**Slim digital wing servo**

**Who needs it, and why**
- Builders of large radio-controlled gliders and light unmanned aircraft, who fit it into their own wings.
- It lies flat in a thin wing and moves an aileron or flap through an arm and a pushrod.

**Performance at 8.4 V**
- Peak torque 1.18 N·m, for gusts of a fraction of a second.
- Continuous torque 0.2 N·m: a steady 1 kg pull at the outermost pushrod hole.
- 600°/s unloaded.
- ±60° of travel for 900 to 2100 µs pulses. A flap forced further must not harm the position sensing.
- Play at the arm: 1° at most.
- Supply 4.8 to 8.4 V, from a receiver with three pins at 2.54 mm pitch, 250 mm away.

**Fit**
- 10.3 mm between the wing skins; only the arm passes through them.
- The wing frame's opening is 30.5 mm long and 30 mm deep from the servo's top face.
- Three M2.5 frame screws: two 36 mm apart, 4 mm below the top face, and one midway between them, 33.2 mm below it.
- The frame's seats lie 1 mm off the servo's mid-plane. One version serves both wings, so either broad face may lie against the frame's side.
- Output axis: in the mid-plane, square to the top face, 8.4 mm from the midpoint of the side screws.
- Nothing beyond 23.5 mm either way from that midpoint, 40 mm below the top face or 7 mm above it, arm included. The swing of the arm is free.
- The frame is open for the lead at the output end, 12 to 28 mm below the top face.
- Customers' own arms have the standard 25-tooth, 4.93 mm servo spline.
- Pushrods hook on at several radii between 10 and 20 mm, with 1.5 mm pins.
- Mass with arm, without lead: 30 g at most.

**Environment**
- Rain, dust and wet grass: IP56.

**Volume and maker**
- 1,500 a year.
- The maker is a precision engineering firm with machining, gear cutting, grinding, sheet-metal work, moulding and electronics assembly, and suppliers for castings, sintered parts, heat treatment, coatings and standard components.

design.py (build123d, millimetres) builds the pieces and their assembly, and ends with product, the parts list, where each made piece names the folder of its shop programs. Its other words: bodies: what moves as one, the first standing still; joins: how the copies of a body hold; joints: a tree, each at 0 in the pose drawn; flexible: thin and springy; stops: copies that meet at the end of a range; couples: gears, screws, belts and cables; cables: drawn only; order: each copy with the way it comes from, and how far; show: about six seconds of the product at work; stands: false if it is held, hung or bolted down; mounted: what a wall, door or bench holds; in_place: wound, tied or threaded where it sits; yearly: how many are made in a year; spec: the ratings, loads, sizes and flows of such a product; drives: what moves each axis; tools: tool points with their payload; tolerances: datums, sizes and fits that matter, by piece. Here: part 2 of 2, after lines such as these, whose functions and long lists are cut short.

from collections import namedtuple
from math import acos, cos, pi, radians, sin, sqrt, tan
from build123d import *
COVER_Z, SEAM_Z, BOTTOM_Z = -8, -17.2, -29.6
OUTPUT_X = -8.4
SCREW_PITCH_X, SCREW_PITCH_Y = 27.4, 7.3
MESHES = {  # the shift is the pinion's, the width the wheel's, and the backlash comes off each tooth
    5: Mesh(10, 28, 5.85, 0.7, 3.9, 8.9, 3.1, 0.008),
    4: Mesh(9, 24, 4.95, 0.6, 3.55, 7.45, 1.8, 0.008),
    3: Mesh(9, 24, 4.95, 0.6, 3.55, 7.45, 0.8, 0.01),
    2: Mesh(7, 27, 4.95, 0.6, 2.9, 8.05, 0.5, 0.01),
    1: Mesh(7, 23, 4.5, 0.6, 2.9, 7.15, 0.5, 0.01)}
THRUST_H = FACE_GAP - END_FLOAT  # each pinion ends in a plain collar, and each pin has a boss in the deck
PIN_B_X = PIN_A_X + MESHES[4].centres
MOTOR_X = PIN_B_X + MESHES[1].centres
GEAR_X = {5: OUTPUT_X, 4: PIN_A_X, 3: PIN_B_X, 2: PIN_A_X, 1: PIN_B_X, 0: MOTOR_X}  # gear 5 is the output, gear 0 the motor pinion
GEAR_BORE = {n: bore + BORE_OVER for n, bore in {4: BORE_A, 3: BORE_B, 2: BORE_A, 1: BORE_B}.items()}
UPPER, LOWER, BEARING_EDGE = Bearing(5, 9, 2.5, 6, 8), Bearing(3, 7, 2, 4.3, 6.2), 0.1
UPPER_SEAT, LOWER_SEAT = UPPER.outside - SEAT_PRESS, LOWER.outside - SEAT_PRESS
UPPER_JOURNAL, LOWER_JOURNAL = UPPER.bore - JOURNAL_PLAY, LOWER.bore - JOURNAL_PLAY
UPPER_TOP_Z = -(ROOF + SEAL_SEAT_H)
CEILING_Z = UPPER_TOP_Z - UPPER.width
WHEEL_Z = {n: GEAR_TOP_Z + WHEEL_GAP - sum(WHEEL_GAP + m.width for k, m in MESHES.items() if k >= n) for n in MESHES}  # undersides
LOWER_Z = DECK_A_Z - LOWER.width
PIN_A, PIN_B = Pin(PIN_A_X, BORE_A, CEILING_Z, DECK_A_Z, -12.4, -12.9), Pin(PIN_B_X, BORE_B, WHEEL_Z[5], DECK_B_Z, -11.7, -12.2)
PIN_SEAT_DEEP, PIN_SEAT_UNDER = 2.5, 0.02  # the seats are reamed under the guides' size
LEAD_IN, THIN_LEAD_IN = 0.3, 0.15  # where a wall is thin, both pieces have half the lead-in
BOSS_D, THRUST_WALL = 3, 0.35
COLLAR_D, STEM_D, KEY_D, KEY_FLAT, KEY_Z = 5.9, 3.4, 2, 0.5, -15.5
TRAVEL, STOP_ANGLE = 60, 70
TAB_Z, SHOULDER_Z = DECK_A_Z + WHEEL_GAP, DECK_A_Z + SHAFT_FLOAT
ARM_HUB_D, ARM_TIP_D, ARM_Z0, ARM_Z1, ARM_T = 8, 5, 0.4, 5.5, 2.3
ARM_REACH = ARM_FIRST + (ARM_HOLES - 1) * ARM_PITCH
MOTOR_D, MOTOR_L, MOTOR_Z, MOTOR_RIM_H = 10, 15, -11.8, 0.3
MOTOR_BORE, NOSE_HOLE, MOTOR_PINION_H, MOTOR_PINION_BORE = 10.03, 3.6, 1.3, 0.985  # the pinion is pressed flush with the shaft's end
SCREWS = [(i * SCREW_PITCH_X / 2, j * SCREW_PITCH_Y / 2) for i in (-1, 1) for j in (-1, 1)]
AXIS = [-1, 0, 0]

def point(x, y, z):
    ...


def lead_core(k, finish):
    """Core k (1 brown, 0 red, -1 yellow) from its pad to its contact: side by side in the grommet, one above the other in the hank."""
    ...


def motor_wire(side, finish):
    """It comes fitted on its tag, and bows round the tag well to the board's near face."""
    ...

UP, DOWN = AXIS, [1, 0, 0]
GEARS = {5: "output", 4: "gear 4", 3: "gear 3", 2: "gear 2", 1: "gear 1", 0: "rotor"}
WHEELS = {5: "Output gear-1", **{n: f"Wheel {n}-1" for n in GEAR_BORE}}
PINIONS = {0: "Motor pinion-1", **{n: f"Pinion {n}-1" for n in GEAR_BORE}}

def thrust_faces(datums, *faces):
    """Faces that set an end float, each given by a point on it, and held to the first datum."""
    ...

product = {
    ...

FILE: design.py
    "bodies": {
        "case": ["Middle case-1"],
        "output": ["Output gear-1", "Upper bearing inner ring-1", "Lower bearing inner ring-1", "Potentiometer rotor-1", "Arm-1", "Arm screw-1"],
        **{GEARS[n]: [WHEELS[n], PINIONS[n]] for n in GEAR_BORE},
        "rotor": ["Motor rotor-1", "Motor pinion-1"],
    },
    "joins": [
        ["Motor can-1", "Middle case-1", "glue"], ["Potentiometer-1", "Middle case-1", "glue"], ["Board-1", "Middle case-1", "glue"],
        ["Insulating film-1", "Bottom cup-1", "glue"], ["Insulating film-2", "Bottom cup-1", "glue"],
        # silicone sealant bonds both seams, where the lead-ins hold its bead, and the windows' edges; the four screws carry the load
        ["Top cover-1", "Middle case-1", "glue"], ["Bottom cup-1", "Middle case-1", "glue"],
        ["Motor can-1", "Bottom cup-1", "glue"], ["Motor cap-1", "Bottom cup-1", "glue"],
        ["Gear pin A-1", "Top cover-1", "press"], ["Gear pin B-1", "Top cover-1", "press"],
        ["Potentiometer rotor-1", "Output gear-1", "press"], ["Potentiometer-1", "Board-1", "solder"],
        ["Motor pinion-1", "Motor rotor-1", "press"],
        *[[PINIONS[n], WHEELS[n], "press"] for n in GEAR_BORE],
        ["Lower bearing outer ring-1", "Middle case-1", "press"], ["Upper bearing outer ring-1", "Top cover-1", "press"],
    ],
    "joints": [
        {"name": "output", "type": "hinge", "on": "case", "moves": "output", "at": point(OUTPUT_X, 0, CEILING_Z), "axis": AXIS, "range": [-STOP_ANGLE, STOP_ANGLE]},
        *[{"name": GEARS[n], "type": "hinge", "on": "case", "moves": GEARS[n], "at": point(GEAR_X[n], 0, WHEEL_Z[max(n, 1)]), "axis": AXIS} for n in range(5)],
    ],
    "stops": [{"joint": "output", "at": side * STOP_ANGLE, "between": ["Output gear-1", "Middle case-1"]} for side in (-1, 1)],
    "couples": [{"follows": GEARS[n - 1], "drive": GEARS[n], "ratio": -mesh.wheel / mesh.pinion, "between": [PINIONS[n - 1], WHEELS[n]]} for n, mesh in MESHES.items()],
    # Behind lead, bridge and shunt the motor stalls at 2.7 A and 8.2 mN m; x 252 x 0.62 for the greased train is 1.3 N m. 26500 rpm / 252 is 0.095 s for 60 degrees.
    # The controller caps the current at 2.5 A, the peak torque, and folds it back to 0.45 A once 3 A2 s are spent: the winding gains about 50 K
    # At the peak the last three meshes have 2600 MPa on their flanks and 900 to 1250 MPa at their roots, notch and rim counted; at the rated torque 1070 and 210.
    # The upper bearing then carries 210 to 400 N and the lower 100 to 180 N, for static ratings of 170 and 130 N; at the rated torque 70 N at most.
    # So the peak is for moments only, as in all servos of this size: it dents the races by under a micrometre, which a slow swivel bears.
    "drives": [{"joint": "output", "by": ["Motor can-1", "Motor rotor-1"], "rated": 0.2, "peak": 1.18, "speed": 600, "brake": False}],
    "tools": [{"on": "Arm-1", "at": point(OUTPUT_X, ARM_REACH, ARM_Z1 - ARM_T / 2), "payload_kg": 1}],
    # Rail +BATT: 4.8 to 8.4 V from the receiver by the red and brown cores, 0.45 A steady and 2.7 A at stall; it feeds the bridge Q1 to Q4 and the regulator U2.
    # Rail +3V3: from U2, 10 mA; it feeds the controller U1 and the potentiometer.
    # Motor: driven by the bridge through its red and blue leads; U1 reads its current on the shunt R9. Potentiometer: three pins on the board, its wiper to U1.
    # Control pulse: the yellow core, through 2k2 to U1's timer. There is no brake, fan or stop button: cutting the supply removes the drive.
    "cables": [
        lead_core(1, "#7a4030 plastic"), lead_core(0, "#e03a20 plastic"), lead_core(-1, "#f5bd10 plastic"),
        motor_wire(1, "red plastic"), motor_wire(-1, "blue plastic"),
    ],
    "order": [
        # The train is built in the upturned cover. Both pins, all teeth, the collars and the output's seal get synthetic gear grease with PTFE, 0.15 g in all
        {"put": ["Top cover-1"]},
        {"put": ["Output seal-1"], "from": DOWN, "travel": 10},
        {"put": ["Upper bearing outer ring-1", "Upper bearing inner ring-1"], "from": DOWN, "travel": 10},
        {"put": ["Gear pin A-1", "Gear pin B-1"], "from": DOWN, "travel": 9},
        {"put": ["Output gear-1"], "from": DOWN, "travel": 16},
        *[step for n in GEAR_BORE for step in (
            {"group": GEARS[n], "steps": [{"put": [WHEELS[n]]}, {"put": [PINIONS[n]], "from": UP, "travel": 4}]},
            {"put": ["@" + GEARS[n]], "from": DOWN, "travel": 14})],
        {"group": "middle", "steps": [{"put": ["Middle case-1"]}, {"put": ["Lower bearing outer ring-1", "Lower bearing inner ring-1"], "from": UP, "travel": 8}]},
        {"put": ["@middle"], "from": DOWN, "travel": 12},
        {"group": "motor", "steps": [{"put": ["Motor can-1", "Motor cap-1", "Motor rotor-1"]}, {"put": ["Motor pinion-1"], "from": UP, "travel": 4}]},
        {"put": ["@motor"], "from": DOWN, "travel": 12},
        # the ring goes over the motor's loose leads and lies round the step of the upturned cap; the leads are soldered across it later
        {"put": ["Motor seal-1"], "from": DOWN, "travel": 4},
        {"put": ["Potentiometer-1", "Potentiometer rotor-1"], "from": DOWN, "travel": 9},
        # the board is glued in its slot; pins and wires are soldered on its two open faces, and it is varnished
        {"put": ["Board-1"], "from": DOWN, "travel": 14},
        # the plug comes crimped on the lead, whose cores are threaded through the grommet before they are soldered
        {"put": ["Grommet-1"], "from": DOWN, "travel": 9},
        {"put": ["Plug-1", "Plug contact-1", "Plug contact-2", "Plug contact-3"], "from": [0, 0, 1], "travel": 20},
        {"group": "cup", "steps": [{"put": ["Bottom cup-1"]}, {"put": ["Insulating film-1", "Insulating film-2"], "from": UP, "travel": 14}]},
        {"put": ["@cup"], "from": DOWN, "travel": 14},
        {"put": [f"Case screw-{k + 1}" for k in range(len(SCREWS))], "from": UP, "travel": 26},
        # once the case is shut, thin silicone sealant is run round both windows, and creeps in between can and bore
        {"put": ["Arm-1"], "from": UP, "travel": 6},
        {"put": ["Arm screw-1"], "from": UP, "travel": 8},
        {"put": ["Twist tie-1"], "in_place": "tied"},
    ],
    "show": [{"move": {"output": TRAVEL}, "seconds": 1.2}, {"move": {"output": -TRAVEL}, "seconds": 1.8}, {"move": {"output": TRAVEL / 3}, "seconds": 1},
             {"move": {"output": -TRAVEL / 3}, "seconds": 0.8}, {"move": {"output": 0}, "seconds": 1.2}],
    "tolerances": {
        "Top cover": thrust_faces(
            [[SCREW_PITCH_X / 2, 0, COVER_Z], [OUTPUT_X, 0, CEILING_Z + UPPER.width / 2], [PIN_B_X, 0, PIN_B.roof_z + PIN_SEAT_DEEP / 2]],
            [OUTPUT_X, (UPPER.shoulder + UPPER_SEAT) / 4, UPPER_TOP_Z], *[[pin.x, BOSS_D / 2 - LEAD_IN, pin.roof_z] for pin in (PIN_A, PIN_B)]),
        "Middle case": thrust_faces(
            [[SCREW_PITCH_X / 2, 0, COVER_Z], [OUTPUT_X, 0, LOWER_Z + LOWER.width / 2], [MOTOR_X + MOTOR_BORE / 2, 0, (MOTOR_Z + SEAM_Z) / 2]],
            [OUTPUT_X, (LOWER.shoulder + LOWER_SEAT) / 4, LOWER_Z],
            *[[pin.x, (pin.bore + THIN_LEAD_IN + THRUST_WALL) / 2, pin.deck_z + THRUST_H] for pin in (PIN_A, PIN_B)]),
        "Output gear": thrust_faces(
            [[0, (UPPER.bore + COLLAR_D) / 4, CEILING_Z], [0, UPPER_JOURNAL / 2, CEILING_Z + UPPER.width / 2]], [0, (LOWER.bore + STEM_D) / 4, SHOULDER_Z]),
    },
    "stands": False, "mounted": ["Top cover-1", "Bottom cup-1"],
    "spec": {"grams": 24.5,
             "volts": 8.4, "ip": 56, "loads": [{"joint": "output", "newton_metres": 1.18}]},
}
